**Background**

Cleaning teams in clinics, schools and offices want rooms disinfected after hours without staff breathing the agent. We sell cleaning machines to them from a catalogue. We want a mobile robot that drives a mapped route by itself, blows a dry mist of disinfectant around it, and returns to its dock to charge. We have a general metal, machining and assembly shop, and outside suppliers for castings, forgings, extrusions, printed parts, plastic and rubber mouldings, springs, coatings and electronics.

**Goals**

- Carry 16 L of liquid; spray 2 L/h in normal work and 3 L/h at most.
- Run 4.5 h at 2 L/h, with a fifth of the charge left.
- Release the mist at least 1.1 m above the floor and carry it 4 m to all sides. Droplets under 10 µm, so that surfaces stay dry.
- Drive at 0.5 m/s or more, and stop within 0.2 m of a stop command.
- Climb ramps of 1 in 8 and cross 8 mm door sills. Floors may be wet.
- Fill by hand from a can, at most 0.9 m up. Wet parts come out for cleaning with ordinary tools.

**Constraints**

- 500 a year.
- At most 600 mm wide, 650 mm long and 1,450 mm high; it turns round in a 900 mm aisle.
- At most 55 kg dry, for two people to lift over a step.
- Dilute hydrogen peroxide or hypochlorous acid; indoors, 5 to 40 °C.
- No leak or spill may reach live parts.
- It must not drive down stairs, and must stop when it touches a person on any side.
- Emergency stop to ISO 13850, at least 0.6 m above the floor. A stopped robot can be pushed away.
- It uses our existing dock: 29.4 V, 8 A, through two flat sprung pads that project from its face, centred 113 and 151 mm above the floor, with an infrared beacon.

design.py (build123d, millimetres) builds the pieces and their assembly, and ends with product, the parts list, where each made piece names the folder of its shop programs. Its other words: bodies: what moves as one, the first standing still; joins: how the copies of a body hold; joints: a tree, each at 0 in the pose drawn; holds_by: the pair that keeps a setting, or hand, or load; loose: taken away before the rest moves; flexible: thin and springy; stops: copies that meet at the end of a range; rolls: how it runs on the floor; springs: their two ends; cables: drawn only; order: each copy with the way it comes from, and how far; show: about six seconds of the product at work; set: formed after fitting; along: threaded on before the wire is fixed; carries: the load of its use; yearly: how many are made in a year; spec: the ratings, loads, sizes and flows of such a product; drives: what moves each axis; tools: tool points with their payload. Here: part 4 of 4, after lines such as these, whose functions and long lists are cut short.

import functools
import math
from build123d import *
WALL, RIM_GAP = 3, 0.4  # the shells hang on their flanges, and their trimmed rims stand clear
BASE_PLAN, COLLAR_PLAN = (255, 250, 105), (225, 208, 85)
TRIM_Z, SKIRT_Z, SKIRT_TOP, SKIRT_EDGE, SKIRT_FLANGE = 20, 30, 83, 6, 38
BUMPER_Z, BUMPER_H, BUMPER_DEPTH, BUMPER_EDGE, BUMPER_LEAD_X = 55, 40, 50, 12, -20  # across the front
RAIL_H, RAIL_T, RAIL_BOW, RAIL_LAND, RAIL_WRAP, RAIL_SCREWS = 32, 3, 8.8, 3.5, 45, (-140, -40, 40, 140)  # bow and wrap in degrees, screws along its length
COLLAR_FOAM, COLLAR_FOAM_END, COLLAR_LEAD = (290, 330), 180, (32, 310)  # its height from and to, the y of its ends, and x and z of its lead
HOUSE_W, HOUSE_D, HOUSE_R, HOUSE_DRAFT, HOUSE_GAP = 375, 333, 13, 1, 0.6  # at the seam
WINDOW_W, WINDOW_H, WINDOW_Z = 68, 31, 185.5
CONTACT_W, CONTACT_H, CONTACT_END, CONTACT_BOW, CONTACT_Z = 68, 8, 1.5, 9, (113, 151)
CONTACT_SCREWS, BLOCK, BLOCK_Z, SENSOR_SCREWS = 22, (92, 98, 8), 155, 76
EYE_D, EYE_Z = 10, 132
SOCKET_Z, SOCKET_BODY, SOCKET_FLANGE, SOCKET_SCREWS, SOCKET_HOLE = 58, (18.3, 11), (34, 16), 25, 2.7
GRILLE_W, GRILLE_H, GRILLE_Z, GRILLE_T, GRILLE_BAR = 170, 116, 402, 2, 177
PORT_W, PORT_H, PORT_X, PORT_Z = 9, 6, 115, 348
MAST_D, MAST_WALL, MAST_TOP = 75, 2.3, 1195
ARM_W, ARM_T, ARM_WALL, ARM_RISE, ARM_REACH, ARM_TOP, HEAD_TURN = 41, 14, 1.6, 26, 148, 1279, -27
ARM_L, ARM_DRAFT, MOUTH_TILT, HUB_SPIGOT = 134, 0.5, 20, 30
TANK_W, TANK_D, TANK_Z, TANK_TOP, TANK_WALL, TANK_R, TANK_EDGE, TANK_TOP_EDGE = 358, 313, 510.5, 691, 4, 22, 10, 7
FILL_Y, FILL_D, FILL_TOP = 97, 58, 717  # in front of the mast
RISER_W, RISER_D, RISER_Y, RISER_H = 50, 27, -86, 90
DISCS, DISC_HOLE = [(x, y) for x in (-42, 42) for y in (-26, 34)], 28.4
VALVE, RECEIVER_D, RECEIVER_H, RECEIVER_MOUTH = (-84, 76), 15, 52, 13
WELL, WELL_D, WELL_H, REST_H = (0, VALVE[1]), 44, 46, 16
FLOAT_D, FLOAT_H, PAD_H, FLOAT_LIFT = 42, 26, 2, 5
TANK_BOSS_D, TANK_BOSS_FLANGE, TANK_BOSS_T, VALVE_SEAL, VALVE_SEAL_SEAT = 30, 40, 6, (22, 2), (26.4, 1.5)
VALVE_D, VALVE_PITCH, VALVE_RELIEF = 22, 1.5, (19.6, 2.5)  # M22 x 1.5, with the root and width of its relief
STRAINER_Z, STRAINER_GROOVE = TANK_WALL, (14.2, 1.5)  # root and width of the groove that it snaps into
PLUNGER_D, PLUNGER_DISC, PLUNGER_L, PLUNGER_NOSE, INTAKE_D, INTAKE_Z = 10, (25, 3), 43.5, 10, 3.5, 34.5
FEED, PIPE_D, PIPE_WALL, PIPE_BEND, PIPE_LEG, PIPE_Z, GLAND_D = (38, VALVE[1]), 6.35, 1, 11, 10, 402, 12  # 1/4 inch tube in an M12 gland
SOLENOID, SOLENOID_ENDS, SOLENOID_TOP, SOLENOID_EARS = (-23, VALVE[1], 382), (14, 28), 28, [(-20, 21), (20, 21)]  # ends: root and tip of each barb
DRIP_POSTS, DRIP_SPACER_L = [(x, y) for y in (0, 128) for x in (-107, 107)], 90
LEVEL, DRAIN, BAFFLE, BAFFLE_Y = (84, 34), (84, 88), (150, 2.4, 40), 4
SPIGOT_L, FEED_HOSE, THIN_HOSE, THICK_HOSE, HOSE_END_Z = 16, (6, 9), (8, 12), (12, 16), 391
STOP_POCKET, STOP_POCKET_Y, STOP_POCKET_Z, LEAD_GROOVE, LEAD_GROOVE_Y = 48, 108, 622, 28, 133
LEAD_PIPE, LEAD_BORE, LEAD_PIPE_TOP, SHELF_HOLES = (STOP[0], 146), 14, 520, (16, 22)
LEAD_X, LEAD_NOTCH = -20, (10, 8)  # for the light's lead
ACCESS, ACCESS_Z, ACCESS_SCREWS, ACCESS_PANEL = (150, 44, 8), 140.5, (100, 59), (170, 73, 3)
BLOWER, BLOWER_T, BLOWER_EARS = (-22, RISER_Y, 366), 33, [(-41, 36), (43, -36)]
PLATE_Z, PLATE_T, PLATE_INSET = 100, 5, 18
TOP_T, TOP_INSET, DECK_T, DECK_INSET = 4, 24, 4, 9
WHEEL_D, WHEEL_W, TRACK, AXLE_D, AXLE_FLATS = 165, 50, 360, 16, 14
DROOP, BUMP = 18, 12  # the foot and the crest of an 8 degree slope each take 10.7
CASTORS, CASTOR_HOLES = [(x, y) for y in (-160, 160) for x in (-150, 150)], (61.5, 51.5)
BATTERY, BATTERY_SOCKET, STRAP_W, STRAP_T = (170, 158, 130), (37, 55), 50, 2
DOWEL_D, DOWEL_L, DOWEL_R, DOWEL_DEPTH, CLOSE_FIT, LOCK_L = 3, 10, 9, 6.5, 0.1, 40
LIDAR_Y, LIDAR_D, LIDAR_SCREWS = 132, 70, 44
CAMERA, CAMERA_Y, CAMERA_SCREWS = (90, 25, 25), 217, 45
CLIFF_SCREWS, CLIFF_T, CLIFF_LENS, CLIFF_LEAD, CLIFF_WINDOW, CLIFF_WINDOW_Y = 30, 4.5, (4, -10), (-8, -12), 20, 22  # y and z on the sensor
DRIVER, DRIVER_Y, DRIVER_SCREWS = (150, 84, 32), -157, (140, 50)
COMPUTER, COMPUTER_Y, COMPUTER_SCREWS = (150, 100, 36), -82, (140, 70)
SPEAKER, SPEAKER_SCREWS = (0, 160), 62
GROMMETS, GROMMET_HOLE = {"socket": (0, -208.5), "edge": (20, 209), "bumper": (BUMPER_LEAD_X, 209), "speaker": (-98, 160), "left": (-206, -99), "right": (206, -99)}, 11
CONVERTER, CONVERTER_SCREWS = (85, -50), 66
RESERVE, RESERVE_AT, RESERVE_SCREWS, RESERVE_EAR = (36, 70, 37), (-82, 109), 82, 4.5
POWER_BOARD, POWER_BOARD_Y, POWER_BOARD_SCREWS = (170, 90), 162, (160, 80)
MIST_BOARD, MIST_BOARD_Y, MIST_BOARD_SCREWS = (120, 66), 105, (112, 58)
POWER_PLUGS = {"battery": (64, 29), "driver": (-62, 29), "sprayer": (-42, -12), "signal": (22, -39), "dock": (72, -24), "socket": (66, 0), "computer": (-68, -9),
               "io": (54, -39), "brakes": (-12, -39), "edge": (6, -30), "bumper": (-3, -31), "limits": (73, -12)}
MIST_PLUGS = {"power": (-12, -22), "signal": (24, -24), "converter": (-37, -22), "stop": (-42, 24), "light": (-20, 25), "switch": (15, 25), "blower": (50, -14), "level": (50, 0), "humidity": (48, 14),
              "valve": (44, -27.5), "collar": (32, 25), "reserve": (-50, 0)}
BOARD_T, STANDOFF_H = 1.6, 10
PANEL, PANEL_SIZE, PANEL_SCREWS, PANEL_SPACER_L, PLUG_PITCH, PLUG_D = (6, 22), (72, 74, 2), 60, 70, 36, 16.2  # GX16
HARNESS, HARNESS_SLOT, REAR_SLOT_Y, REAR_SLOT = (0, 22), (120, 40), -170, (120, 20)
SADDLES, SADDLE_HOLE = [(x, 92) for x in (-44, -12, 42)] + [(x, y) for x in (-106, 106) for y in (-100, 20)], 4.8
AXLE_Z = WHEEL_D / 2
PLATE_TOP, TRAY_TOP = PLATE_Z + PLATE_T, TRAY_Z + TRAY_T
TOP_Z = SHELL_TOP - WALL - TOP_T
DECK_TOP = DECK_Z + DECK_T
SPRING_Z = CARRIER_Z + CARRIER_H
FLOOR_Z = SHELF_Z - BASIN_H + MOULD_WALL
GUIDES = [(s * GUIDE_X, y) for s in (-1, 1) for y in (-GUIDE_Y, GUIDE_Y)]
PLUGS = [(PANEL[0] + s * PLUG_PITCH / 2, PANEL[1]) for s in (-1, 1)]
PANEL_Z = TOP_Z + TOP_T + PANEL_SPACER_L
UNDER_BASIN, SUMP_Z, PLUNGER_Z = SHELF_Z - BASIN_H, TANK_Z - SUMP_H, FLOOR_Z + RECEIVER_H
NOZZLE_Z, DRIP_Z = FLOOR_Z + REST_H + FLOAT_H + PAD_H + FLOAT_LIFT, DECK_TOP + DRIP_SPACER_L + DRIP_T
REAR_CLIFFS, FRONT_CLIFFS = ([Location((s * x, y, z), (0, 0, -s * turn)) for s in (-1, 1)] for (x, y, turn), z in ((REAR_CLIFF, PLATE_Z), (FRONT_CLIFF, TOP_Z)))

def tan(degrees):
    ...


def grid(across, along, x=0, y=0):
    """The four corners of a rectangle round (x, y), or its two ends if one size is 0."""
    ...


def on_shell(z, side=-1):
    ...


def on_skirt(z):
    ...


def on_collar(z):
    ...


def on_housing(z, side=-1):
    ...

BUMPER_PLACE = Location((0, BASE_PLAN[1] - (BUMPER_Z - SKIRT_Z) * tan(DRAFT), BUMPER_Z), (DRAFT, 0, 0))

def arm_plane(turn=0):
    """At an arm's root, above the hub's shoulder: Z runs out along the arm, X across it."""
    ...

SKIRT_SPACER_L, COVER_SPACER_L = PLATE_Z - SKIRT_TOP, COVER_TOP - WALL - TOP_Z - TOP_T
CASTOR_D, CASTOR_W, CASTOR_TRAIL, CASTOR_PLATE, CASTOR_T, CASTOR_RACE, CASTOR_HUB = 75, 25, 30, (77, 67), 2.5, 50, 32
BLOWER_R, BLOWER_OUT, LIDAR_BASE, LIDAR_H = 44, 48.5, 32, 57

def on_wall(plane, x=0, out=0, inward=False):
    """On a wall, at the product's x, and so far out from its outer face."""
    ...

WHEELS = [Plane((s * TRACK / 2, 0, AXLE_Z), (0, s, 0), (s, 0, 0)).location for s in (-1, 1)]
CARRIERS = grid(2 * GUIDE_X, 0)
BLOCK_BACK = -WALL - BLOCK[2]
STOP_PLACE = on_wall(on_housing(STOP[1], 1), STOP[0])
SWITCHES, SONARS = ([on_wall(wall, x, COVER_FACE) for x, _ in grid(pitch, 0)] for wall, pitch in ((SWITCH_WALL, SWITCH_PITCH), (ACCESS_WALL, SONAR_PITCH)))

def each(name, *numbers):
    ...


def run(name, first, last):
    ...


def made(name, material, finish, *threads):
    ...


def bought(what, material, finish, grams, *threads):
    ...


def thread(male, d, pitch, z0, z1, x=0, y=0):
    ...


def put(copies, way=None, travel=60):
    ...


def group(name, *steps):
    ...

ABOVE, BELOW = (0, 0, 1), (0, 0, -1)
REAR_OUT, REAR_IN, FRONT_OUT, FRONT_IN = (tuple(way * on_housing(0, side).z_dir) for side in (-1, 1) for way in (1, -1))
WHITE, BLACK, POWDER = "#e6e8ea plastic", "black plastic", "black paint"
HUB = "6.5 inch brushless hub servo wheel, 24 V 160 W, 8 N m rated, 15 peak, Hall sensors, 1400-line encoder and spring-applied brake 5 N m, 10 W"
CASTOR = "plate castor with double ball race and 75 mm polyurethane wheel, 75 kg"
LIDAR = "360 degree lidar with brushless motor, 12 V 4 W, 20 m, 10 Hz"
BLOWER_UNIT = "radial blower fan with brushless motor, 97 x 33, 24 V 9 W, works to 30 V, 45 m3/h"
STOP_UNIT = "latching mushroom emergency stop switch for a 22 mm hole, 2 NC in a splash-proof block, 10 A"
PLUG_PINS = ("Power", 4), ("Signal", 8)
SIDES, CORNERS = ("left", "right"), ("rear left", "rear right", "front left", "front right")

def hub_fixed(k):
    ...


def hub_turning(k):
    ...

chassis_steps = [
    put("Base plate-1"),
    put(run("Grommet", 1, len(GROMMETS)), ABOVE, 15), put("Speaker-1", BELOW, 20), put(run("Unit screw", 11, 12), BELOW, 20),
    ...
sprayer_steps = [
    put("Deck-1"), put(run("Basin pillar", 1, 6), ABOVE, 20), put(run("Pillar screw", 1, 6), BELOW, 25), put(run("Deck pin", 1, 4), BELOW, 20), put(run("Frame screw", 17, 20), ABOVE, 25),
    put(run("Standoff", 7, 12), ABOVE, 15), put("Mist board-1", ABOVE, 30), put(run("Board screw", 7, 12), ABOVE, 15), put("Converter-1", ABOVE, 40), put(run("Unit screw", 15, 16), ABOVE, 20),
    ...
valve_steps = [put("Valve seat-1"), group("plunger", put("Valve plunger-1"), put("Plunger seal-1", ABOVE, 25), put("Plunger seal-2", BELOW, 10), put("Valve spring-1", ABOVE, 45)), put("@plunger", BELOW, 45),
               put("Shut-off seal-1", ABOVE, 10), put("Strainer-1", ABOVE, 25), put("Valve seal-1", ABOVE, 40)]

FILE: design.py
# Service: behind the access panel lie the fuses and the battery's plug, which isolates the robot, all but the brake release: the reserve battery that feeds it has its own plug on the mist board. Battery, castors and wheels come out from below.
# The mast pulls out, and after four screws the upper housing and the tank, which shuts itself, lift off the basin with its discs and float. The valve screws out of the emptied tank.
# The sprayer lifts off after four lock screws and the two plugs behind the hatch and the drip tray, and under it lie computer and lidar.
order = [
    *chassis_steps, group("sprayer", *sprayer_steps), put("@sprayer", ABOVE, 70), put(run("Lock screw", 1, 2), (-1, 0, 0), 50), put(run("Lock screw", 3, 4), (1, 0, 0), 50),
    {"put": ["Power plug-1", "Signal plug-1"], "path": [[0, 0, 40], [0, 110, 0], [0, 0, 50], [0, 70, 0]]},
    put("Drip tray-1", (0, 1, 0), 280), put(run("Thumb screw", 1, 2), ABOVE, 12),
    group("switches", put("Switch plate-1"), put(["Power switch-1", "Brake release-1"], FRONT_OUT, 45), put(run("Power switch nut", 1, 2), FRONT_IN, 45)),
    put("@switches", FRONT_OUT, 45), put(run("Housing screw", 5, 8), FRONT_OUT, 25),
    group("valve", *valve_steps), group("tank", put("Tank-1"), put("Tank boss-1", BELOW, 55), put("@valve", BELOW, 75), put("Basin gasket-1", BELOW, 65), put("Mast seal-1", ABOVE, 15)),
    put("@tank", ABOVE, 75),
    group("upper housing", put("Upper housing-1"), put(["Right lid-1", "Left lid-1"], ABOVE, 35), put(run("Lid screw", 1, 8), BELOW, 20), put("Mast foot-1", ABOVE, 30),
          put(run("Foot screw", 1, 4), BELOW, 30), put("Tank pad-1", BELOW, 220),
          put(["Stop button body-1", "Stop button head-1"], FRONT_OUT, 25), put("Stop button nut-1", FRONT_IN, 20), put("Stop button contacts-1", FRONT_IN, 20)),
    put("@upper housing", ABOVE, 240), put(each("Housing screw", 1, 2), (-1, 0, tan(HOUSE_DRAFT)), 25), put(each("Housing screw", 3, 4), (1, 0, tan(HOUSE_DRAFT)), 25),
    group("grille", put("Grille-1"), put("Air filter-1", REAR_IN, 20)), {**put("@grille", REAR_OUT, 25), "turn": {"at": list(on_housing(GRILLE_Z).from_local_coords((0, -GRILLE_H / 2, 0))), "axis": [1, 0, 0], "angle": 20}},
    put("Fill cap-1", ABOVE, 25), put("Mast-1", ABOVE, 90),
    group("head", put("Hub cap-1"), *[put(f"Nozzle arm-{k + 1}", arm_plane(HEAD_TURN + 90 * k).z_dir, 35) for k in range(4)], put("Nozzle hub-1", BELOW, 20)),
    put("@head", ABOVE, 40),
]


def spot(place, x=0, y=0, z=0):
    return tuple((place * Pos(x, y, z)).position)


def cable(d, *corners, finish="black rubber"):
    """Straight runs on the chassis, with a bend of 3.5 diameters at each corner."""
    points = [Vector(c) for c in corners]
    ways = [(b - a).normalized() for a, b in zip(points, points[1:])]
    stations = [(points[0], ways[0])]
    for corner, into, out in zip(points[1:], ways, ways[1:]):
        setback = 3.5 * d * tan(into.get_angle(out) / 2)
        stations += [(corner - into * setback, into), (corner + out * setback, out)]
    return {"d": d, "finish": finish, "through": [["chassis", list(p), list(way)] for p, way in stations + [(points[-1], ways[-1])]]}


def to_power_board(plug, level, pin=0):
    """The last two corners of a cable that drops into a plug from that level."""
    x, y = POWER_PLUGS[plug]
    return [(x + pin, POWER_BOARD_Y + y, z) for z in (level, PLATE_TOP + STANDOFF_H + BOARD_T)]


def to_mist_board(plug, level):
    x, y = MIST_PLUGS[plug]
    return [(x, MIST_BOARD_Y + y, z) for z in (level, DECK_TOP + STANDOFF_H + BOARD_T)]


def from_computer(x):
    """Out of its front, and down through the top plate to the level of the harness."""
    return [(x, COMPUTER_Y + COMPUTER[1] / 2, PORT_LEVEL), (x, HARNESS[1], PORT_LEVEL), (x, HARNESS[1], HARNESS_LEVEL)]


def from_computer_rear(x, level):
    return [(x, COMPUTER_Y - COMPUTER[1] / 2, LOW_PORT_LEVEL), (x, REAR_SLOT_Y, LOW_PORT_LEVEL), (x, REAR_SLOT_Y, level)]


def wheel_cable(s, side):
    """Out of the hollow axle, and in a free loop, which takes up the suspension's travel, to the driver."""
    lane = s * (BATTERY[0] / 2 + 10)
    sprung = cable(7, (s * (TRACK / 2 - 2), 0, AXLE_Z), (lane, 0, AXLE_Z), (lane, 0, 120))["through"][:-1]
    fixed = cable(7, (lane, -95, 135), (lane, DRIVER_Y + 20, 122), (s * DRIVER_SIDE, DRIVER_Y + 20, 122))["through"]
    return {"d": 7, "finish": "black rubber", "through": [[f"{side} carrier", *rest] for _, *rest in sprung] + fixed}


def contact_lead(z, lane, level, pin, finish):
    barrel = on_wall(on_shell(z), CONTACT_SCREWS / 2, BLOCK_BACK, True) * Rot(0, 0, 180)
    drop = to_power_board("dock", level - 24, pin)
    return cable(2.5, spot(barrel, -15.5, 0, 2.25), spot(barrel, -lane + 30, 0, 2.25), (lane, -200, level), (lane, 90, level), (lane, *drop[0][1:]), *drop, finish=finish)


def atomiser_lead(k, x, y):
    """It sags into a drip loop over the tray, and passes the tray's rear edge to the converter."""
    side, level, lane, back = x + 23, UNDER_BASIN - 12, x + 35 + 4 * (k % 2), CONVERTER[1] - 22 - 4 * k
    plug = (max(lane, CONVERTER[0] - 30), back)
    across = [(lane, back + 19, 402), (plug[0] - 16, back + 19, 402)] if lane < plug[0] else []
    return cable(3, (side, y, level), (lane, y, level), (lane, y - 14, DRIP_LEVEL), *across, (*plug, 402), (*plug, DECK_TOP + 32))


def deck_lead(spot, plug, *via):
    """Down from its socket, and over the battery to the power board."""
    return cable(6, (*spot, PANEL_Z - 12), *[(x, y, LOOP_LEVEL) for x, y in (spot, *via)], *to_power_board(plug, LOOP_LEVEL))


def brake_lead(s):
    """To the terminals of the driver, where the brake's two cores of the wheel's cable end."""
    lane, level, y = s * 114, 192, DRIVER_Y + 4
    return cable(3, (s * DRIVER_SIDE, y, 124), (s * (DRIVER_SIDE + 20), y, 124), (s * (DRIVER_SIDE + 20), y, level), (lane, y + 30, level), (lane, 75, level),
                 (s * 75, 108, 158), *to_power_board("brakes", 158, s * 2.5))


def front_cliff_lead(lane, at):
    y, z = CLIFF_LEAD
    return cable(3, *from_computer(lane), (lane, 100, HARNESS_LEVEL), (math.copysign(70, lane), 112, 195), spot(at, 0, y - 35, z), spot(at, 0, y, z))


def rear_cliff_lead(s, grommet, at):
    """Behind the column and the drive wheel, and down through the base plate."""
    level, end = 150, spot(at, 0, *CLIFF_LEAD)
    return cable(3, *from_computer_rear(s * 54, level), (s * 70, -135, level), (grommet[0], -135, level), (*grommet, level), (*grommet, end[2]), end)


def skirt_lead(plug, start):
    """From the bumper or the edge trim, up through its grommet to the power board."""
    return cable(3, start, (*GROMMETS[plug], start[2]), (*GROMMETS[plug], 150), *to_power_board(plug, 150))


HARNESS_LEVEL, LOOP_LEVEL, PORT_LEVEL, LOW_PORT_LEVEL, LEAD_LEVEL, ARCH_LEVEL, DRIP_LEVEL = 188, 178, 226, 217, 325, 342, 370
BATTERY_LEVEL = TRAY_TOP + BATTERY[2] + 5
DRIVER_SIDE = DRIVER_SCREWS[0] / 2 - 6

# Rails; the battery stands at 21 to 29.4 V
#   24 V, 30 A: battery, through F1 on the power board. It is charged at 8 A through F4, from the socket, or from the dock's contacts through two MOSFETs driven as ideal diodes,
#       which keep the contacts dead and let a flat or switched-off robot charge. R19 drains their reverse current.
#   24 V, 26 A, switched by K1 and K3 in series: servo driver (14 A, limited to 20), and through F2 and the power plug, two contacts a pole, the mist board (6 A).
#       The computer closes K1, which charges the capacitors through R1, and K3 half a second later. It reads this rail, and so finds a welded contact.
#   24 V, 2.5 A, control: F3, signal plug, power switch. From there the 12 V converter and the stop button's two contacts: one feeds K1 and the brakes, the other K3 and K2.
#   24 V, 0.9 A, brakes: through K2, or through the brake release while it is held, so that a stopped robot can be pushed.
#       If the battery is flat, the reserve battery feeds that release; two diodes on the mist board keep the batteries apart.
#       The stop button, both bumpers, the edge trim, the power switch or a loss of supply cuts wheels, atomisers, blower and solenoid valve, and springs close both brakes: 2 x 5 N m give 121 N,
#       which stop the full robot in 0.13 m from its working 0.6 m/s, and hold it on 8 degrees (89 N). After a stop the computer runs on, and waits for a new order.
#       To back off, it may bridge bumpers and edge trim, never the stop button, for the 5 s that a capacitor allows; the driver's limit inputs then bar the way toward what was touched.
#   12 V, 5 A: U1 on the power board, for the computer (1.3 A) and through it lidar (0.35 A), ports (0.5 A) and speaker (0.3 A).
#   5 V, 1 A: the computer's ports, for camera, sonars, cliff sensors, docking sensor and eye. 5 V, 0.1 A: U1 on the mist board, for its controller and sensors.
#   34 V, 3 A: the 5 A step-up converter, switched by Q1 on the mist board, for four atomisers.
# Motors, sensors and switches
#   Hub motors with Hall sensors, encoders and brakes: one cable through each axle, to the servo driver, which takes its orders by CAN; the brake's cores go on to the power board.
#   Lidar, camera, sonars, cliff sensors, docking sensor, eye and speaker: the computer's ports, one cable each.
#   Bumper and edge trim: the gates of Q3 and Q4 on the power board, and by one cable from there the driver's forward and reverse limit inputs.
#   Collar bumper: by the mist board and the signal plug's eighth pin, the gate of Q5 on the power board, and from there the forward limit input.
#   Blower: Q2 on the mist board. LED tape: Q3. Level switch and humidity sensor: its controller, which talks to the computer through the signal plug.
#   Solenoid valve (0.1 A): Q4 on the mist board. It lies in series with the float, opens only while the blower runs, and the level switch's upper float shuts it without the controller.
#   Stop button, and power switch with brake release: one lead each to the mist board, which passes them on to that plug.
# Every lead ends in a keyed plug that fits no other socket of its board; only the deck's two plugs are drawn
# The leads of shells and covers are a hand longer than drawn, and the stop button's 300, which draws up through the tray as the upper housing is lifted
cables = [
    cable(7, *[(BATTERY_SOCKET[0] + x, y, BATTERY_LEVEL) for x, y in ((0, BATTERY_SOCKET[1] - 8), (0, -70), (50, -70), (50, 95))], *to_power_board("battery", BATTERY_LEVEL), finish="red rubber"),
    cable(6, (-DRIVER_SIDE, DRIVER_Y - 16, 124), (-110, DRIVER_Y - 16, 124), (-110, DRIVER_Y - 16, 178), (-110, 125, 178), *to_power_board("driver", 178), finish="red rubber"),
    *[wheel_cable(s, side) for s, side in zip((-1, 1), SIDES)],
    *[brake_lead(s) for s in (-1, 1)],
    contact_lead(CONTACT_Z[0], 106, 168, 2, "black rubber"),
    contact_lead(CONTACT_Z[1], 111, 175, -2, "red rubber"),
    cable(4.5, spot(on_wall(on_skirt(SOCKET_Z)), z=-12), (*GROMMETS["socket"], SOCKET_Z - 1), (*GROMMETS["socket"], 116), (60, GROMMETS["socket"][1], 160), (98, -180, 172), (98, 100, 172), (92, 150, 152),
          *to_power_board("socket", 152)),
    skirt_lead("edge", (GROMMETS["edge"][0], BASE_PLAN[1] - WALL - 3, SKIRT_Z - 3)),
    skirt_lead("bumper", spot(BUMPER_PLACE, BUMPER_LEAD_X, RAIL_T)),
    cable(3, *[(DRIVER_SIDE + x, DRIVER_Y + 12, z) for x, z in ((0, 132), (13, 132), (13, 186))], (102, -118, 186), (102, 120, 186), *to_power_board("limits", 186)),
    deck_lead(PLUGS[0], "sprayer", (-12, 105)),
    deck_lead(PLUGS[1], "signal"),
    *[cable(4, *from_computer(lane), (lane, 100, HARNESS_LEVEL), *to_power_board(plug, HARNESS_LEVEL)) for lane, plug in ((-52, "computer"), (45, "io"))],
    cable(4, *from_computer(-4), (-4, CAMERA_Y - CAMERA[1] / 2, HARNESS_LEVEL)),
    *[cable(3, *from_computer(lane), (lane, 150, HARNESS_LEVEL), (at.position.X, 200, ACCESS_Z), spot(at, z=-18)) for lane, at in zip((-21, 36), SONARS)],
    cable(3, *from_computer(-36), (-36, 120, HARNESS_LEVEL), (*GROMMETS["speaker"], HARNESS_LEVEL), (*GROMMETS["speaker"], PLATE_Z - 13), (6 - SPEAKER_SCREWS / 2, SPEAKER[1], PLATE_Z - 13)),
    *[front_cliff_lead(lane, at) for lane, at in zip((-44, 51), FRONT_CLIFFS)],
    *[rear_cliff_lead(s, GROMMETS[side], at) for s, side, at in zip((-1, 1), SIDES, REAR_CLIFFS)],
    cable(4, (56, COMPUTER_Y + COMPUTER[1] / 2, LOW_PORT_LEVEL), (56, 55, LOW_PORT_LEVEL), (0, 75, LOW_PORT_LEVEL), (0, LIDAR_Y - LIDAR_D / 2, LOW_PORT_LEVEL)),
    cable(4, *from_computer_rear(-48, PLATE_TOP + DRIVER[2])),
    cable(3, *from_computer_rear(0, WINDOW_Z - 2), spot(on_wall(on_shell(WINDOW_Z - 1)), z=BLOCK_BACK - 13)),
    cable(3, *from_computer_rear(-14, 165), (0, -210, 158), (0, -210, EYE_Z - 1), spot(on_wall(on_shell(EYE_Z)), z=-14)),
    *[cable(d, (x, y, PANEL_Z + 40), (x, y, ARCH_LEVEL), *to_mist_board(plug, ARCH_LEVEL)) for d, (x, y), plug in zip((6, 5), PLUGS, ("power", "signal"))],
    cable(4, *[(CONVERTER[0] + 20, CONVERTER[1] + 20, z) for z in (DECK_TOP + 32, LEAD_LEVEL)], (80, 55, LEAD_LEVEL), (-10, 55, LEAD_LEVEL), *to_mist_board("converter", LEAD_LEVEL)),
    *[atomiser_lead(k, x, y) for k, (x, y) in enumerate(DISCS)],
    cable(3, (BLOWER[0] + BLOWER_R + 5, *BLOWER[1:]), (42, *BLOWER[1:]), (42, BLOWER[1], LEAD_LEVEL), (60, 40, LEAD_LEVEL), *to_mist_board("blower", LEAD_LEVEL)),
    cable(3.5, (*LEVEL, FLOOR_Z - 16), (*LEVEL, DRIP_LEVEL), (124, 56, 388), (124, 56, 334), *to_mist_board("level", 334)),
    cable(3, spot(Pos(SOLENOID), -13, 26, 10), spot(Pos(SOLENOID), -28, 26, 10), (-78, 108, DRIP_LEVEL + 4), (-121, 114, 390), (-121, 114, 333), (44, 98, 333), *to_mist_board("valve", 333)),
    cable(3, spot(on_wall(on_housing(PORT_Z), PORT_X), z=-WALL - 5), (PORT_X, -130, PORT_Z), (118, 112, LEAD_LEVEL), *to_mist_board("humidity", LEAD_LEVEL)),
    cable(4, spot(STOP_PLACE, 5, -19, -18), (*LEAD_PIPE, STOP_POCKET_Z - 10), (*LEAD_PIPE, 480), (-126, LEAD_PIPE[1], 440), (-126, LEAD_PIPE[1], LEAD_LEVEL), *to_mist_board("stop", LEAD_LEVEL)),
    *[cable(3, spot(at, z=-36), spot(at, z=-49), (at.position.X, 123, DRIP_LEVEL + 2), (at.position.X, 154, 380), (at.position.X, 154, LEAD_LEVEL), *to_mist_board("switch", LEAD_LEVEL)) for at in SWITCHES],
    cable(3.5, (LEAD_X, COLLAR_PLAN[1] - DECK_INSET + 1, DECK_TOP + 2), (LEAD_X, 158, DECK_TOP + 2), (LEAD_X, 158, LEAD_LEVEL), *to_mist_board("light", LEAD_LEVEL)),
    cable(3, spot(on_wall(on_collar(COLLAR_LEAD[1]), COLLAR_LEAD[0])), *[(COLLAR_LEAD[0], y, z) for y, z in ((187, COLLAR_LEAD[1]), (187, DECK_TOP + 2), (154, DECK_TOP + 2), (154, LEAD_LEVEL))],
          *to_mist_board("collar", LEAD_LEVEL)),
    cable(3, (RESERVE_AT[0] + RESERVE[0] / 2, MIST_BOARD_Y, 300), *to_mist_board("reserve", 300)),
]

product = {
    "name": "Autonomous dry-mist disinfection robot",
    "yearly": 500,
    "pieces": {
        **{k: v for name in ("Base plate", "Top plate", "Deck", "Socket panel", "Battery tray", "Stirrup", "Battery strap", "Blower bracket", "Bumper rail") for k, v in made(name, "mild steel S235", POWDER).items()},
        **{k: v for name in ("Column", "Deck post", "Basin pillar", "Wheel carrier", "Axle clamp") for k, v in made(name, "aluminium 6061-T6", "aluminium").items()},
        **{k: v for name in ("Skirt", "Base shell", "Top cover", "Collar end", "Front collar end", "Collar side", "Side boss", "End boss", "Lower housing", "Upper housing", "Switch plate", "Access panel", "Drip tray", "Grille", "Mast foot", "Nozzle hub", "Hub cap", "Nozzle arm")
           for k, v in made(name, "ABS", WHITE).items()},
        **{k: v for name in ("Neck", "Contact block", "Right lid", "Left lid") for k, v in made(name, "ABS", BLACK).items()},
        **{k: v for name in ("Basin gasket", "Blower gasket", "Tank pad", "Battery pad", "Air filter") for k, v in made(name, "foam", "black foam").items()},
        **{k: v for name in ("Guide post", "Deck pin") for k, v in made(name, "stainless steel 303", "stainless steel").items()},
        **made("Wheel spring", "spring steel", "blackened steel"),
        **made("Light diffuser", "PC", "#2446ff plastic"),
        **made("Sensor window", "acrylic", BLACK),
        **made("Charging contact", "brass C360", "nickel"),
        **made("Tank", "HDPE", "#9aa0aa plastic"),
        **made("Tank boss", "HDPE", "white plastic", thread(False, VALVE_D, VALVE_PITCH, VALVE_SEAL_SEAT[1] - TANK_BOSS_T, TANK_WALL)),
        **made("Valve seat", "HDPE", "white plastic", thread(True, VALVE_D, VALVE_PITCH, VALVE_RELIEF[1] - TANK_BOSS_T, STRAINER_Z)),
        **made("Feed pipe", "stainless steel 316", "stainless steel"),
        **made("Valve plunger", "PVC", "grey plastic"),
        **made("Basin", "PP", "light grey plastic"),
        **made("Fill cap", "TPE", BLACK),
        **made("Mast", "PVC", WHITE),
        **made("Power board", "FR4", "green"),
        **made("Mist board", "FR4", "green"),
        "Hub axle": bought(HUB, "steel", "steel", 150),
        "Hub stator": bought(HUB, "steel", "dark grey steel", 820),
        "Hub winding": bought(HUB, "copper", "copper", 400),
        "Hub encoder board": bought(HUB, "FR4", "green plastic", 15),
        "Hub brake": bought(HUB, "steel", "blackened steel", 400),
        "Hub brake lining": bought(HUB, "bakelite", "brown plastic", 15),
        "Hub bearing inner ring": bought(HUB, "steel", "steel", 16),
        "Hub bearing outer ring": bought(HUB, "steel", "steel", 23),
        "Hub shell": bought(HUB, "aluminium", "aluminium", 760),
        "Hub magnets": bought(HUB, "neodymium", "nickel", 180),
        "Hub cover": bought(HUB, "aluminium", "aluminium", 130),
        "Tyre": bought(HUB, "TPU", "black rubber", 480),
        "Castor plate": bought(CASTOR, "zinc steel", "zinc steel", 153),
        "Castor fork": bought(CASTOR, "zinc steel", "zinc steel", 194),
        "Castor wheel": bought(CASTOR, "polyurethane", "grey plastic", 87),
        "Bush": bought("flanged plain bush 12 x 14 x 15, flange 20, plastic", "filled pa6 with solid lubricant", "dark grey plastic", 1.1),
        "Buffer": bought("rubber buffer ring for a 12 mm rod, 18 across, 8 high", "rubber NBR", "black rubber", 1.4),
        "Grommet": bought("rubber grommet for an 11 mm hole in 5 mm plate, bore 6", "rubber EPDM", "black rubber", 1),
        "Front slot guard": bought("rubber grommet strip for 4 mm plate, cut to 285", "rubber EPDM", "black rubber", 5),
        "Rear slot guard": bought("rubber grommet strip for 4 mm plate, cut to 263", "rubber EPDM", "black rubber", 4.5),
        "Wire saddle": bought("snap-in wire saddle 24 x 33 for a 4.8 mm hole in 4 mm plate", "PA6", "white plastic", 1.2),
        "Edge trim": bought("pressure-sensitive clip-on edge trim for 3 mm panels, rubber on a steel core, with 8k2 end resistor and lead, cut to length", "rubber EPDM", "black rubber", 260),
        **{name: bought("pressure-sensitive foam safety bumper 50 x 40, self-adhesive, with 8k2 end resistor and lead, cut to length", "foam", "black foam", 110) for name in ("Bumper", "Collar bumper")},
        "Battery": bought("lithium battery pack 24 V 40 Ah with BMS protection and thermistor, 40 A", "lithium cells", "blue plastic", 5600),
        "Servo driver": bought("dual hub servo motor driver 24 V, 2 x 15 A, 30 A peak, CAN", "aluminium", POWDER, 430),
        "Computer": bought("fanless navigation computer 12 V 15 W with inertial unit, CAN and Wi-Fi", "aluminium", "dark grey paint", 620),
        "Converter": bought("step-up converter 24 V to 34 V, 5 A, potted", "aluminium", "aluminium", 280),
        "Reserve battery": bought("lithium battery pack 24 V, eight CR123A cells in series, not rechargeable, 1.2 Ah at 1 A, fused, in a sealed case", "lithium cells", "blue plastic", 165),
        "Lidar base": bought(LIDAR, "PC", BLACK, 130, *[thread(False, 3, 0.5, 0, 6, x, y) for x, y in grid(LIDAR_SCREWS, LIDAR_SCREWS)]),
        "Lidar head": bought(LIDAR, "PC", BLACK, 60),
        "Depth camera": bought("depth camera, USB 5 V 2.5 W", "aluminium", POWDER, 75, *[thread(False, 3, 0.5, 0, -6, x, y) for x, y in grid(CAMERA_SCREWS, 0)]),
        "Sonar": bought("snap-in ultrasonic distance sensor 18.5 mm, 5 V", "ABS", "dark grey plastic", 9),
        "Cliff sensor": bought("infrared time-of-flight cliff sensor module, 45 degrees, 1 m, I2C, 5 V", "ABS", BLACK, 6),
        "Docking sensor": bought("infrared docking sensor module, 5 V", "ABS", BLACK, 20),
        "Infrared eye": bought("infrared receiver in a 10 mm bezel, 5 V", "PC", "dark grey plastic", 2),
        "Humidity sensor": bought("humidity sensor module, I2C, 5 V", "ABS", BLACK, 2),
        "Speaker": bought("boxed speaker 8 ohm 3 W", "ABS", BLACK, 40),
        "Charge socket": bought("XT60 female panel socket, 30 A", "PA6", "grey plastic", 7),
        "Ring terminal": bought("ring terminal M3, 1.5 mm2", "copper", "tin", 0.7),
        "Contact sleeve": bought("plain brass spacer sleeve for M3, 5 across, 11 long", "brass", "nickel", 1.1),
        "LED tape": bought("blue constant-current LED tape 24 V 10 W, works to 30 V, 3 wide, self-adhesive", "silicone", "blue plastic", 10),
        "Blower case": bought(BLOWER_UNIT, "PBT", BLACK, 130),
        "Blower wheel": bought(BLOWER_UNIT, "PBT", BLACK, 50),
        "Atomiser": bought("ultrasonic atomiser 1.7 MHz, 34 V 25 W, 0.75 L/h, with driver and heat sink", "stainless steel 316", "stainless steel", 110, thread(True, 28, 1.5, 0, 10)),
        "Atomiser nut": bought("plastic lock nut M28 x 1.5", "PP", "white plastic", 2, thread(False, 28, 1.5, 0, 5)),
        "Atomiser seal": bought("O-ring 30.4 x 2.5, FKM", "rubber FKM", "black rubber", 1),
        "Mast seal": bought("O-ring 75 x 3, FKM, fitted with silicone grease", "rubber FKM", "black rubber", 3),
        "Plunger seal": bought("O-ring 6.9 x 1.8, FKM", "rubber FKM", "black rubber", 0.1),
        "Valve seal": bought("O-ring 22 x 2, FKM", "rubber FKM", "black rubber", 0.4),
        "Shut-off seal": bought("O-ring 7 x 2.5, FKM", "rubber FKM", "black rubber", 0.3),
        "Valve spring": bought("compression spring 20 x 1, 4 active coils, free length 37", "stainless steel 316", "stainless steel", 2.2),
        "Strainer": bought("snap-on strainer thimble for a 15 mm spigot, 0.3 mm mesh", "PP", "white plastic", 1),
        "Float": bought("hollow valve float 42 x 26 with silicone pad", "PP", "white plastic", 12),
        "Solenoid valve": bought("direct-acting 2/2 solenoid valve for gravity feed, shut at rest, 24 V 2.5 W, works to 30 V, PP and FKM, bore 4, barbs for 6 mm hose", "PP", "white plastic", 95),
        "Pipe gland": bought("compression gland M12 x 1.5 for 1/4 inch tube, PP, with FKM insert and sealing washer", "PP", "white plastic", 3, thread(True, GLAND_D, 1.5, -8, 0)),
        "Level switch": bought("two-point reed float level switch M8, PP, with its sealing washer, 0.5 A", "PP", "white plastic", 11, thread(True, 8, 1.25, -16, 0)),
        "Level switch nut": bought("plastic nut M8", "PP", "white plastic", 0.4, thread(False, 8, 1.25, 0, 4)),
        "Drain cock": bought("bulkhead drain cock M12 for 8 mm hose", "PP", "white plastic", 8, thread(True, 12, 1.5, -14, 0)),
        **{name: bought("plastic lock nut M12 x 1.5", "PP", "white plastic", 0.6, thread(False, 12, 1.5, 0, 4)) for name in ("Drain cock nut", "Pipe gland nut")},
        **{name: bought("silicone hose 6 x 9", "silicone", "white rubber", 3) for name in ("Inlet hose", "Outlet hose")},
        **{name: bought("silicone hose 8 x 12", "silicone", "white rubber", grams) for name, grams in (("Drain hose", 9), ("Spill hose", 15))},
        **{name: bought("silicone hose 12 x 16", "silicone", "white rubber", grams) for name, grams in (("Overflow hose", 3), ("Floor hose", 17))},
        "Duckbill valve": bought("push-in duckbill check valve for 12 mm hose, opens at 5 mbar", "silicone", "white rubber", 2),
        "Tundish": bought("bulkhead tundish 40 mm, M20, with a barb for 12 mm hose", "PP", "white plastic", 17, thread(True, 20, 1.5, -10, 0)),
        "Tundish nut": bought("plastic lock nut M20 x 1.5", "PP", "white plastic", 1, thread(False, 20, 1.5, 0, 5)),
        **{name: {**bought(f"snap-round ratchet hose clip for a {size[1]} mm hose", "PA6", BLACK, 0.5), "flexible": True} for name, size in (("Small hose clip", FEED_HOSE), ("Hose clip", THIN_HOSE), ("Wide hose clip", THICK_HOSE))},
        "Stop button body": bought(STOP_UNIT, "PA6", "yellow plastic", 14, thread(True, 22, 1.5, -13, -0.5)),
        "Stop button head": bought(STOP_UNIT, "PA6", "red plastic", 14),
        "Stop button nut": bought(STOP_UNIT, "PA6", "grey plastic", 4, thread(False, 22, 1.5, 0, 6)),
        "Stop button contacts": bought(STOP_UNIT, "PA6", "grey plastic", 28),
        "Power switch": bought("latching panel push switch 19 mm, 24 V 5 A", "stainless steel", "stainless steel", 22, thread(True, 19, 1, -22, 0)),
        "Brake release": bought("momentary panel push switch 19 mm, 24 V 5 A", "stainless steel", "stainless steel", 22, thread(True, 19, 1, -22, 0)),
        "Power switch nut": bought("panel nut M19 x 1", "brass", "nickel", 3, thread(False, 19, 1, 0, 3)),
        **{f"{use} socket": bought(f"keyed circular panel socket GX16, {pins} pins, 5 A each", "zinc", "nickel", 12, thread(True, 16, 1, -11.5, 0)) for use, pins in PLUG_PINS},
        **{f"{use} plug": bought(f"keyed circular plug GX16 with cable clamp, {pins} contacts, 5 A each", "zinc", "nickel", 23, thread(False, 16, 1, -3.5, -10.5)) for use, pins in PLUG_PINS},
        "Deck socket nut": bought("panel nut M16 x 1", "brass", "nickel", 1.4, thread(False, 16, 1, 0, 2)),
        "Rivet nut": {**bought("blind rivet nut M4, flat head, sheet 0.5-3, steel", "zinc steel", "zinc steel", 1.5, thread(False, 4, 0.7, -3.5, -8)), "set": True},
        "Standoff": bought("hexagon standoff M3 x 10, male 6", "brass", "brass", 2, thread(True, 3, 0.5, 0, -6), thread(False, 3, 0.5, STANDOFF_H, STANDOFF_H - 6)),
        **{name: bought(f"hexagon standoff M4 x {length}, male 6", "brass", "nickel", grams, thread(True, 4, 0.7, 0, -6), thread(False, 4, 0.7, length, length - 9))
           for name, length, grams in (("Skirt spacer", SKIRT_SPACER_L, 6), ("Cover spacer", COVER_SPACER_L, 8), ("Panel spacer", PANEL_SPACER_L, 25), ("Drip tray spacer", DRIP_SPACER_L, 32))},
        "Dowel": bought("spring pin ISO 8752 3 x 10", "spring steel", "blackened steel", 0.35),
        "Thumb screw": bought("knurled thumb screw DIN 653 M4 x 8, stainless", "stainless steel", "stainless steel", 6.3, thread(True, 4, 0.7, 0, -8)),
        "Guide screw": bought("flanged button head screw ISO 7380-2 M6 x 12, patch-locked", "steel", "blackened steel", 4.9, thread(True, 6, 1, 0, -12)),
        **{name: {"bought": size} for name, size in {
            "Blower nut": "ISO4032 M4 stainless", "Socket nut": "ISO4032 M2.5", "Collar screw": "ISO7380 M4x16 stainless", "Housing screw": "ISO7380 M4x14 stainless",
            "Lid screw": "TAPPING 2.9x9.5 stainless", "Solenoid screw": "TAPPING 2.9x9.5 stainless", "Foot screw": "TAPPING 2.9x22 stainless"}.items()},
        **{name: {"bought": f"{size} patch-locked"} for name, size in {
            "Castor screw": "ISO4762 M8x10", "Frame screw": "ISO7380 M6x16", "Tray screw": "ISO7380 M5x8", "Clamp screw": "ISO4762 M6x30", "Lock screw": f"ISO4762 M5x{LOCK_L}",
            "Pillar screw": "ISO7380 M5x16 stainless", "Skirt screw": "ISO7380 M4x10", "Cover screw": "ISO7380 M4x10", "Rail screw": "ISO7380 M4x6",
            "Unit screw": "ISO7380 M4x8 stainless", "Shell screw": "ISO7380 M4x8", "Contact screw": "ISO7380 M3x16", "Sensor screw": "ISO7380 M3x8", "Board screw": "ISO7380 M3x6", "Socket screw": "ISO4762 M2.5x8"}.items()},
    },
    "bodies": {
        "chassis": ["Base plate-1"],
        **{f"{side} carrier": [f"Wheel carrier-{k}", f"Axle clamp-{k}", *run("Clamp screw", 4 * k - 3, 4 * k), *each("Bush", 2 * k - 1, 2 * k, 2 * k + 3, 2 * k + 4), *hub_fixed(k)] for k, side in enumerate(SIDES, 1)},
        **{f"{side} wheel": hub_turning(k) for k, side in enumerate(SIDES, 1)},
        **{f"{corner} fork": [f"Castor fork-{k}"] for k, corner in enumerate(CORNERS, 1)},
        **{f"{corner} castor": [f"Castor wheel-{k}"] for k, corner in enumerate(CORNERS, 1)},
        "lidar head": ["Lidar head-1"], "blower wheel": ["Blower wheel-1"], "float": ["Float-1"], "stop head": ["Stop button head-1"], "fill cap": ["Fill cap-1"],
    },
    "joins": [
        *[[f"Bush-{k + 1}", f"Wheel carrier-{k % 4 // 2 + 1}", "press"] for k in range(8)],
        *[[f"Buffer-{k + 1}", f"Guide post-{k % 4 + 1}", "press"] for k in range(8)],  # rubber, stretched over the post by hand
        *[[f"Side boss-{k + 1}", f"Collar side-{k // 2 + 1}", "glue"] for k in range(4)],
        *[[f"End boss-{k + 1}", ("Collar end-1", "Front collar end-1")[k % 2], "glue"] for k in range(4)],
        *[[f"Rivet nut-{k}", "Lower housing-1" if k < 9 else "Base shell-1", "crimp"] for k in range(1, 13)],  # pulled up with a riveting tool
        *[[f"Dowel-{k}", f"Deck post-{k}", "press"] for k in (1, 2, 3, 4)],
        *[[f"Nozzle arm-{k}", "Hub cap-1", "glue"] for k in (1, 2, 3, 4)],
        *[[f"Sonar-{k}", "Access panel-1", "snap"] for k in (1, 2)],
        *[[f"Grommet-{k + 1}", "Base plate-1", "snap"] for k in range(len(GROMMETS))],
        *[[f"Wire saddle-{k + 1}", "Top plate-1", "snap"] for k in range(len(SADDLES))],

        *[[f"{end} slot guard-1", "Top plate-1", "snap"] for end in ("Front", "Rear")],
        *[[f"Hose clip-{k}", f"{use} hose-1", "clamp"] for k, use in enumerate(("Drain", "Drain", "Spill"), 1)],
        *[[f"Wide hose clip-{k}", f"{use} hose-1", "clamp"] for k, use in enumerate(("Overflow", "Floor"), 1)],
        *[[f"Small hose clip-{k}", f"{use} hose-1", "clamp"] for k, use in enumerate(("Inlet", "Inlet", "Outlet", "Outlet"), 1)],
        ["Pipe gland-1", "Feed pipe-1", "press"],  # the cap nut squeezes the gland's insert all round the pipe
        ["Bumper-1", "Bumper rail-1", "glue"], ["Collar bumper-1", "Front collar end-1", "glue"],
        ["Battery pad-1", "Battery strap-1", "glue"], ["Edge trim-1", "Skirt-1", "clamp"], ["Sensor window-1", "Contact block-1", "glue"], ["Infrared eye-1", "Contact block-1", "glue"],
        ["LED tape-1", "Deck-1", "glue"], ["Blower gasket-1", "Blower case-1", "glue"], ["Humidity sensor-1", "Lower housing-1", "glue"], ["Tank pad-1", "Upper housing-1", "glue"],
        ["Grille-1", "Lower housing-1", "snap"], ["Nozzle hub-1", "Mast-1", "glue"], ["Hub cap-1", "Nozzle hub-1", "glue"],
        ["Tank boss-1", "Tank-1", "weld"],  # spin welded
        ["Strainer-1", "Valve seat-1", "snap"],
        # Rubber and foam that are stretched over, or stuffed into, the other piece by hand
        ["Basin gasket-1", "Tank-1", "press"], ["Drain hose-1", "Drain cock-1", "press"], ["Drain hose-1", "Basin-1", "press"], ["Air filter-1", "Grille-1", "press"],
        ["Overflow hose-1", "Basin-1", "press"], ["Spill hose-1", "Basin-1", "press"], ["Floor hose-1", "Tundish-1", "press"], ["Duckbill valve-1", "Overflow hose-1", "press"],
        ["Inlet hose-1", "Basin-1", "press"], ["Inlet hose-1", "Solenoid valve-1", "press"], ["Outlet hose-1", "Solenoid valve-1", "press"], ["Outlet hose-1", "Feed pipe-1", "press"],
        ["Plunger seal-1", "Valve plunger-1", "press"], ["Shut-off seal-1", "Valve plunger-1", "press"], ["Plunger seal-1", "Valve seat-1", "press"],
        # The mast stands in the tank's socket; a hand turns it, or pulls it out, against the O-ring's friction
        ["Mast seal-1", "Tank-1", "press"], ["Mast-1", "Mast seal-1", "press"],
    ],
    "joints": [
        *[{"name": f"{side} suspension", "type": "slide", "on": "chassis", "moves": f"{side} carrier", "at": [x, 0, AXLE_Z], "axis": [0, 0, 1], "range": [-DROOP, BUMP]} for side, (x, _) in zip(SIDES, CARRIERS)],
        *[{"name": f"{side} wheel", "type": "hinge", "on": f"{side} carrier", "moves": f"{side} wheel", "at": list(at.position), "axis": [-1, 0, 0]} for side, at in zip(SIDES, WHEELS)],
        *[{"name": f"{corner} swivel", "type": "hinge", "on": "chassis", "moves": f"{corner} fork", "at": [x, y, PLATE_Z], "axis": [0, 0, 1]} for corner, (x, y) in zip(CORNERS, CASTORS)],
        *[{"name": f"{corner} castor", "type": "hinge", "on": f"{corner} fork", "moves": f"{corner} castor", "at": [x, y - CASTOR_TRAIL, CASTOR_D / 2], "axis": [-1, 0, 0]} for corner, (x, y) in zip(CORNERS, CASTORS)],
        {"name": "lidar", "type": "hinge", "on": "chassis", "moves": "lidar head", "at": [0, LIDAR_Y, TOP_Z + TOP_T + LIDAR_BASE], "axis": [0, 0, 1]},
        {"name": "blower", "type": "hinge", "on": "chassis", "moves": "blower wheel", "at": list(BLOWER), "axis": [0, -1, 0]},
        {"name": "float", "type": "slide", "on": "chassis", "moves": "float", "at": [*WELL, FLOOR_Z + REST_H], "axis": [0, 0, 1], "range": [0, FLOAT_LIFT], "holds_by": "load"},
        {"name": "stop", "type": "slide", "on": "chassis", "moves": "stop head", "at": list(STOP_PLACE.position), "axis": list(FRONT_IN), "range": [0, 5], "holds_by": ["Stop button head-1", "Stop button body-1"]},
        {"name": "fill cap", "type": "slide", "on": "chassis", "moves": "fill cap", "at": [0, FILL_Y, FILL_TOP], "axis": [0, 0, 1], "range": [0, 40], "loose": True},
    ],
    "stops": [
        *[{"joint": f"{side} suspension", "at": at, "between": [f"Bush-{bush + 2 * k}", f"Buffer-{buffer + 2 * k}"]} for k, side in enumerate(SIDES) for at, bush, buffer in ((-DROOP, 5, 1), (BUMP, 1, 5))],
        {"joint": "float", "at": 0, "between": ["Float-1", "Basin-1"]}, {"joint": "float", "at": FLOAT_LIFT, "between": ["Float-1", "Feed pipe-1"]},
    ],
    "springs": [{"copy": f"Wheel spring-{k + 1}", "from": ["chassis", [x, y, TOP_Z]], "to": [f"{SIDES[k // 2]} carrier", [x, y, SPRING_Z]]} for k, (x, y) in enumerate(GUIDES)],
    "drives": [
        *[{"joint": f"{side} wheel", "by": [f"Hub stator-{k}", f"Hub magnets-{k}"], "rated": 8, "peak": 15, "speed": 1200, "brake": True} for k, side in enumerate(SIDES, 1)],
        {"joint": "lidar", "by": ["Lidar base-1", "Lidar head-1"], "rated": 0.005, "peak": 0.015, "speed": 3600},
        {"joint": "blower", "by": ["Blower case-1", "Blower wheel-1"], "rated": 0.02, "peak": 0.04, "speed": 18000},
    ],
    "tools": [{"on": "Tank-1", "at": [0, 0, (TANK_Z + TANK_TOP) / 2], "payload_kg": 16}],
    "rolls": {"along": [0, 1, 0], "wheels": [*[[f"{side} wheel", f"Tyre-{k}"] for k, side in enumerate(SIDES, 1)], *[[f"{corner} castor", f"Castor wheel-{k}"] for k, corner in enumerate(CORNERS, 1)]]},
    "carries": [{"on": ["Tank-1"], "newtons": 160}],
    "cables": cables,
    "order": order,
    "show": [
        {"light": True, "move": {"lidar": 360, "blower": 720, "float": FLOAT_LIFT}, "seconds": 1, "steady": True},
        {"move": {"roll": 700, "lidar": 1440, "blower": 2880, "float": 0}, "seconds": 2.5, "steady": True},
        {"move": {**{f"{corner} swivel": 180 for corner in CORNERS}, "lidar": 1800, "blower": 3600}, "seconds": 1},
        {"move": {"roll": 0, "lidar": 2880, "blower": 5760, "float": FLOAT_LIFT}, "seconds": 2.5, "steady": True},
    ],
    "spec": {
        "size": [516, 556, 1282],
        "grams": 48000,
        "volts": 24, "watts": 173, "run_hours": 4.5,  # driving and spraying 2 L/h, with a fifth of the charge in reserve; at the full 3 L/h it draws 208 W
        "flows": [
            {"of": "air", "bar": 0.003, "in": [0, RISER_Y, UNDER_BASIN + 10], "out": list(spot(Pos(0, 0, MAST_TOP) * arm_plane(HEAD_TURN).location, z=ARM_L - 12)), "bore": 8},
            {"of": "water", "bar": 0.02, "in": [*VALVE, PLUNGER_Z + INTAKE_Z - 4], "out": [WELL[0] - 16, WELL[1], NOZZLE_Z + 0.5], "open": {"float": 0}, "shut": {"float": FLOAT_LIFT}, "bore": 3},
        ],
    },
}
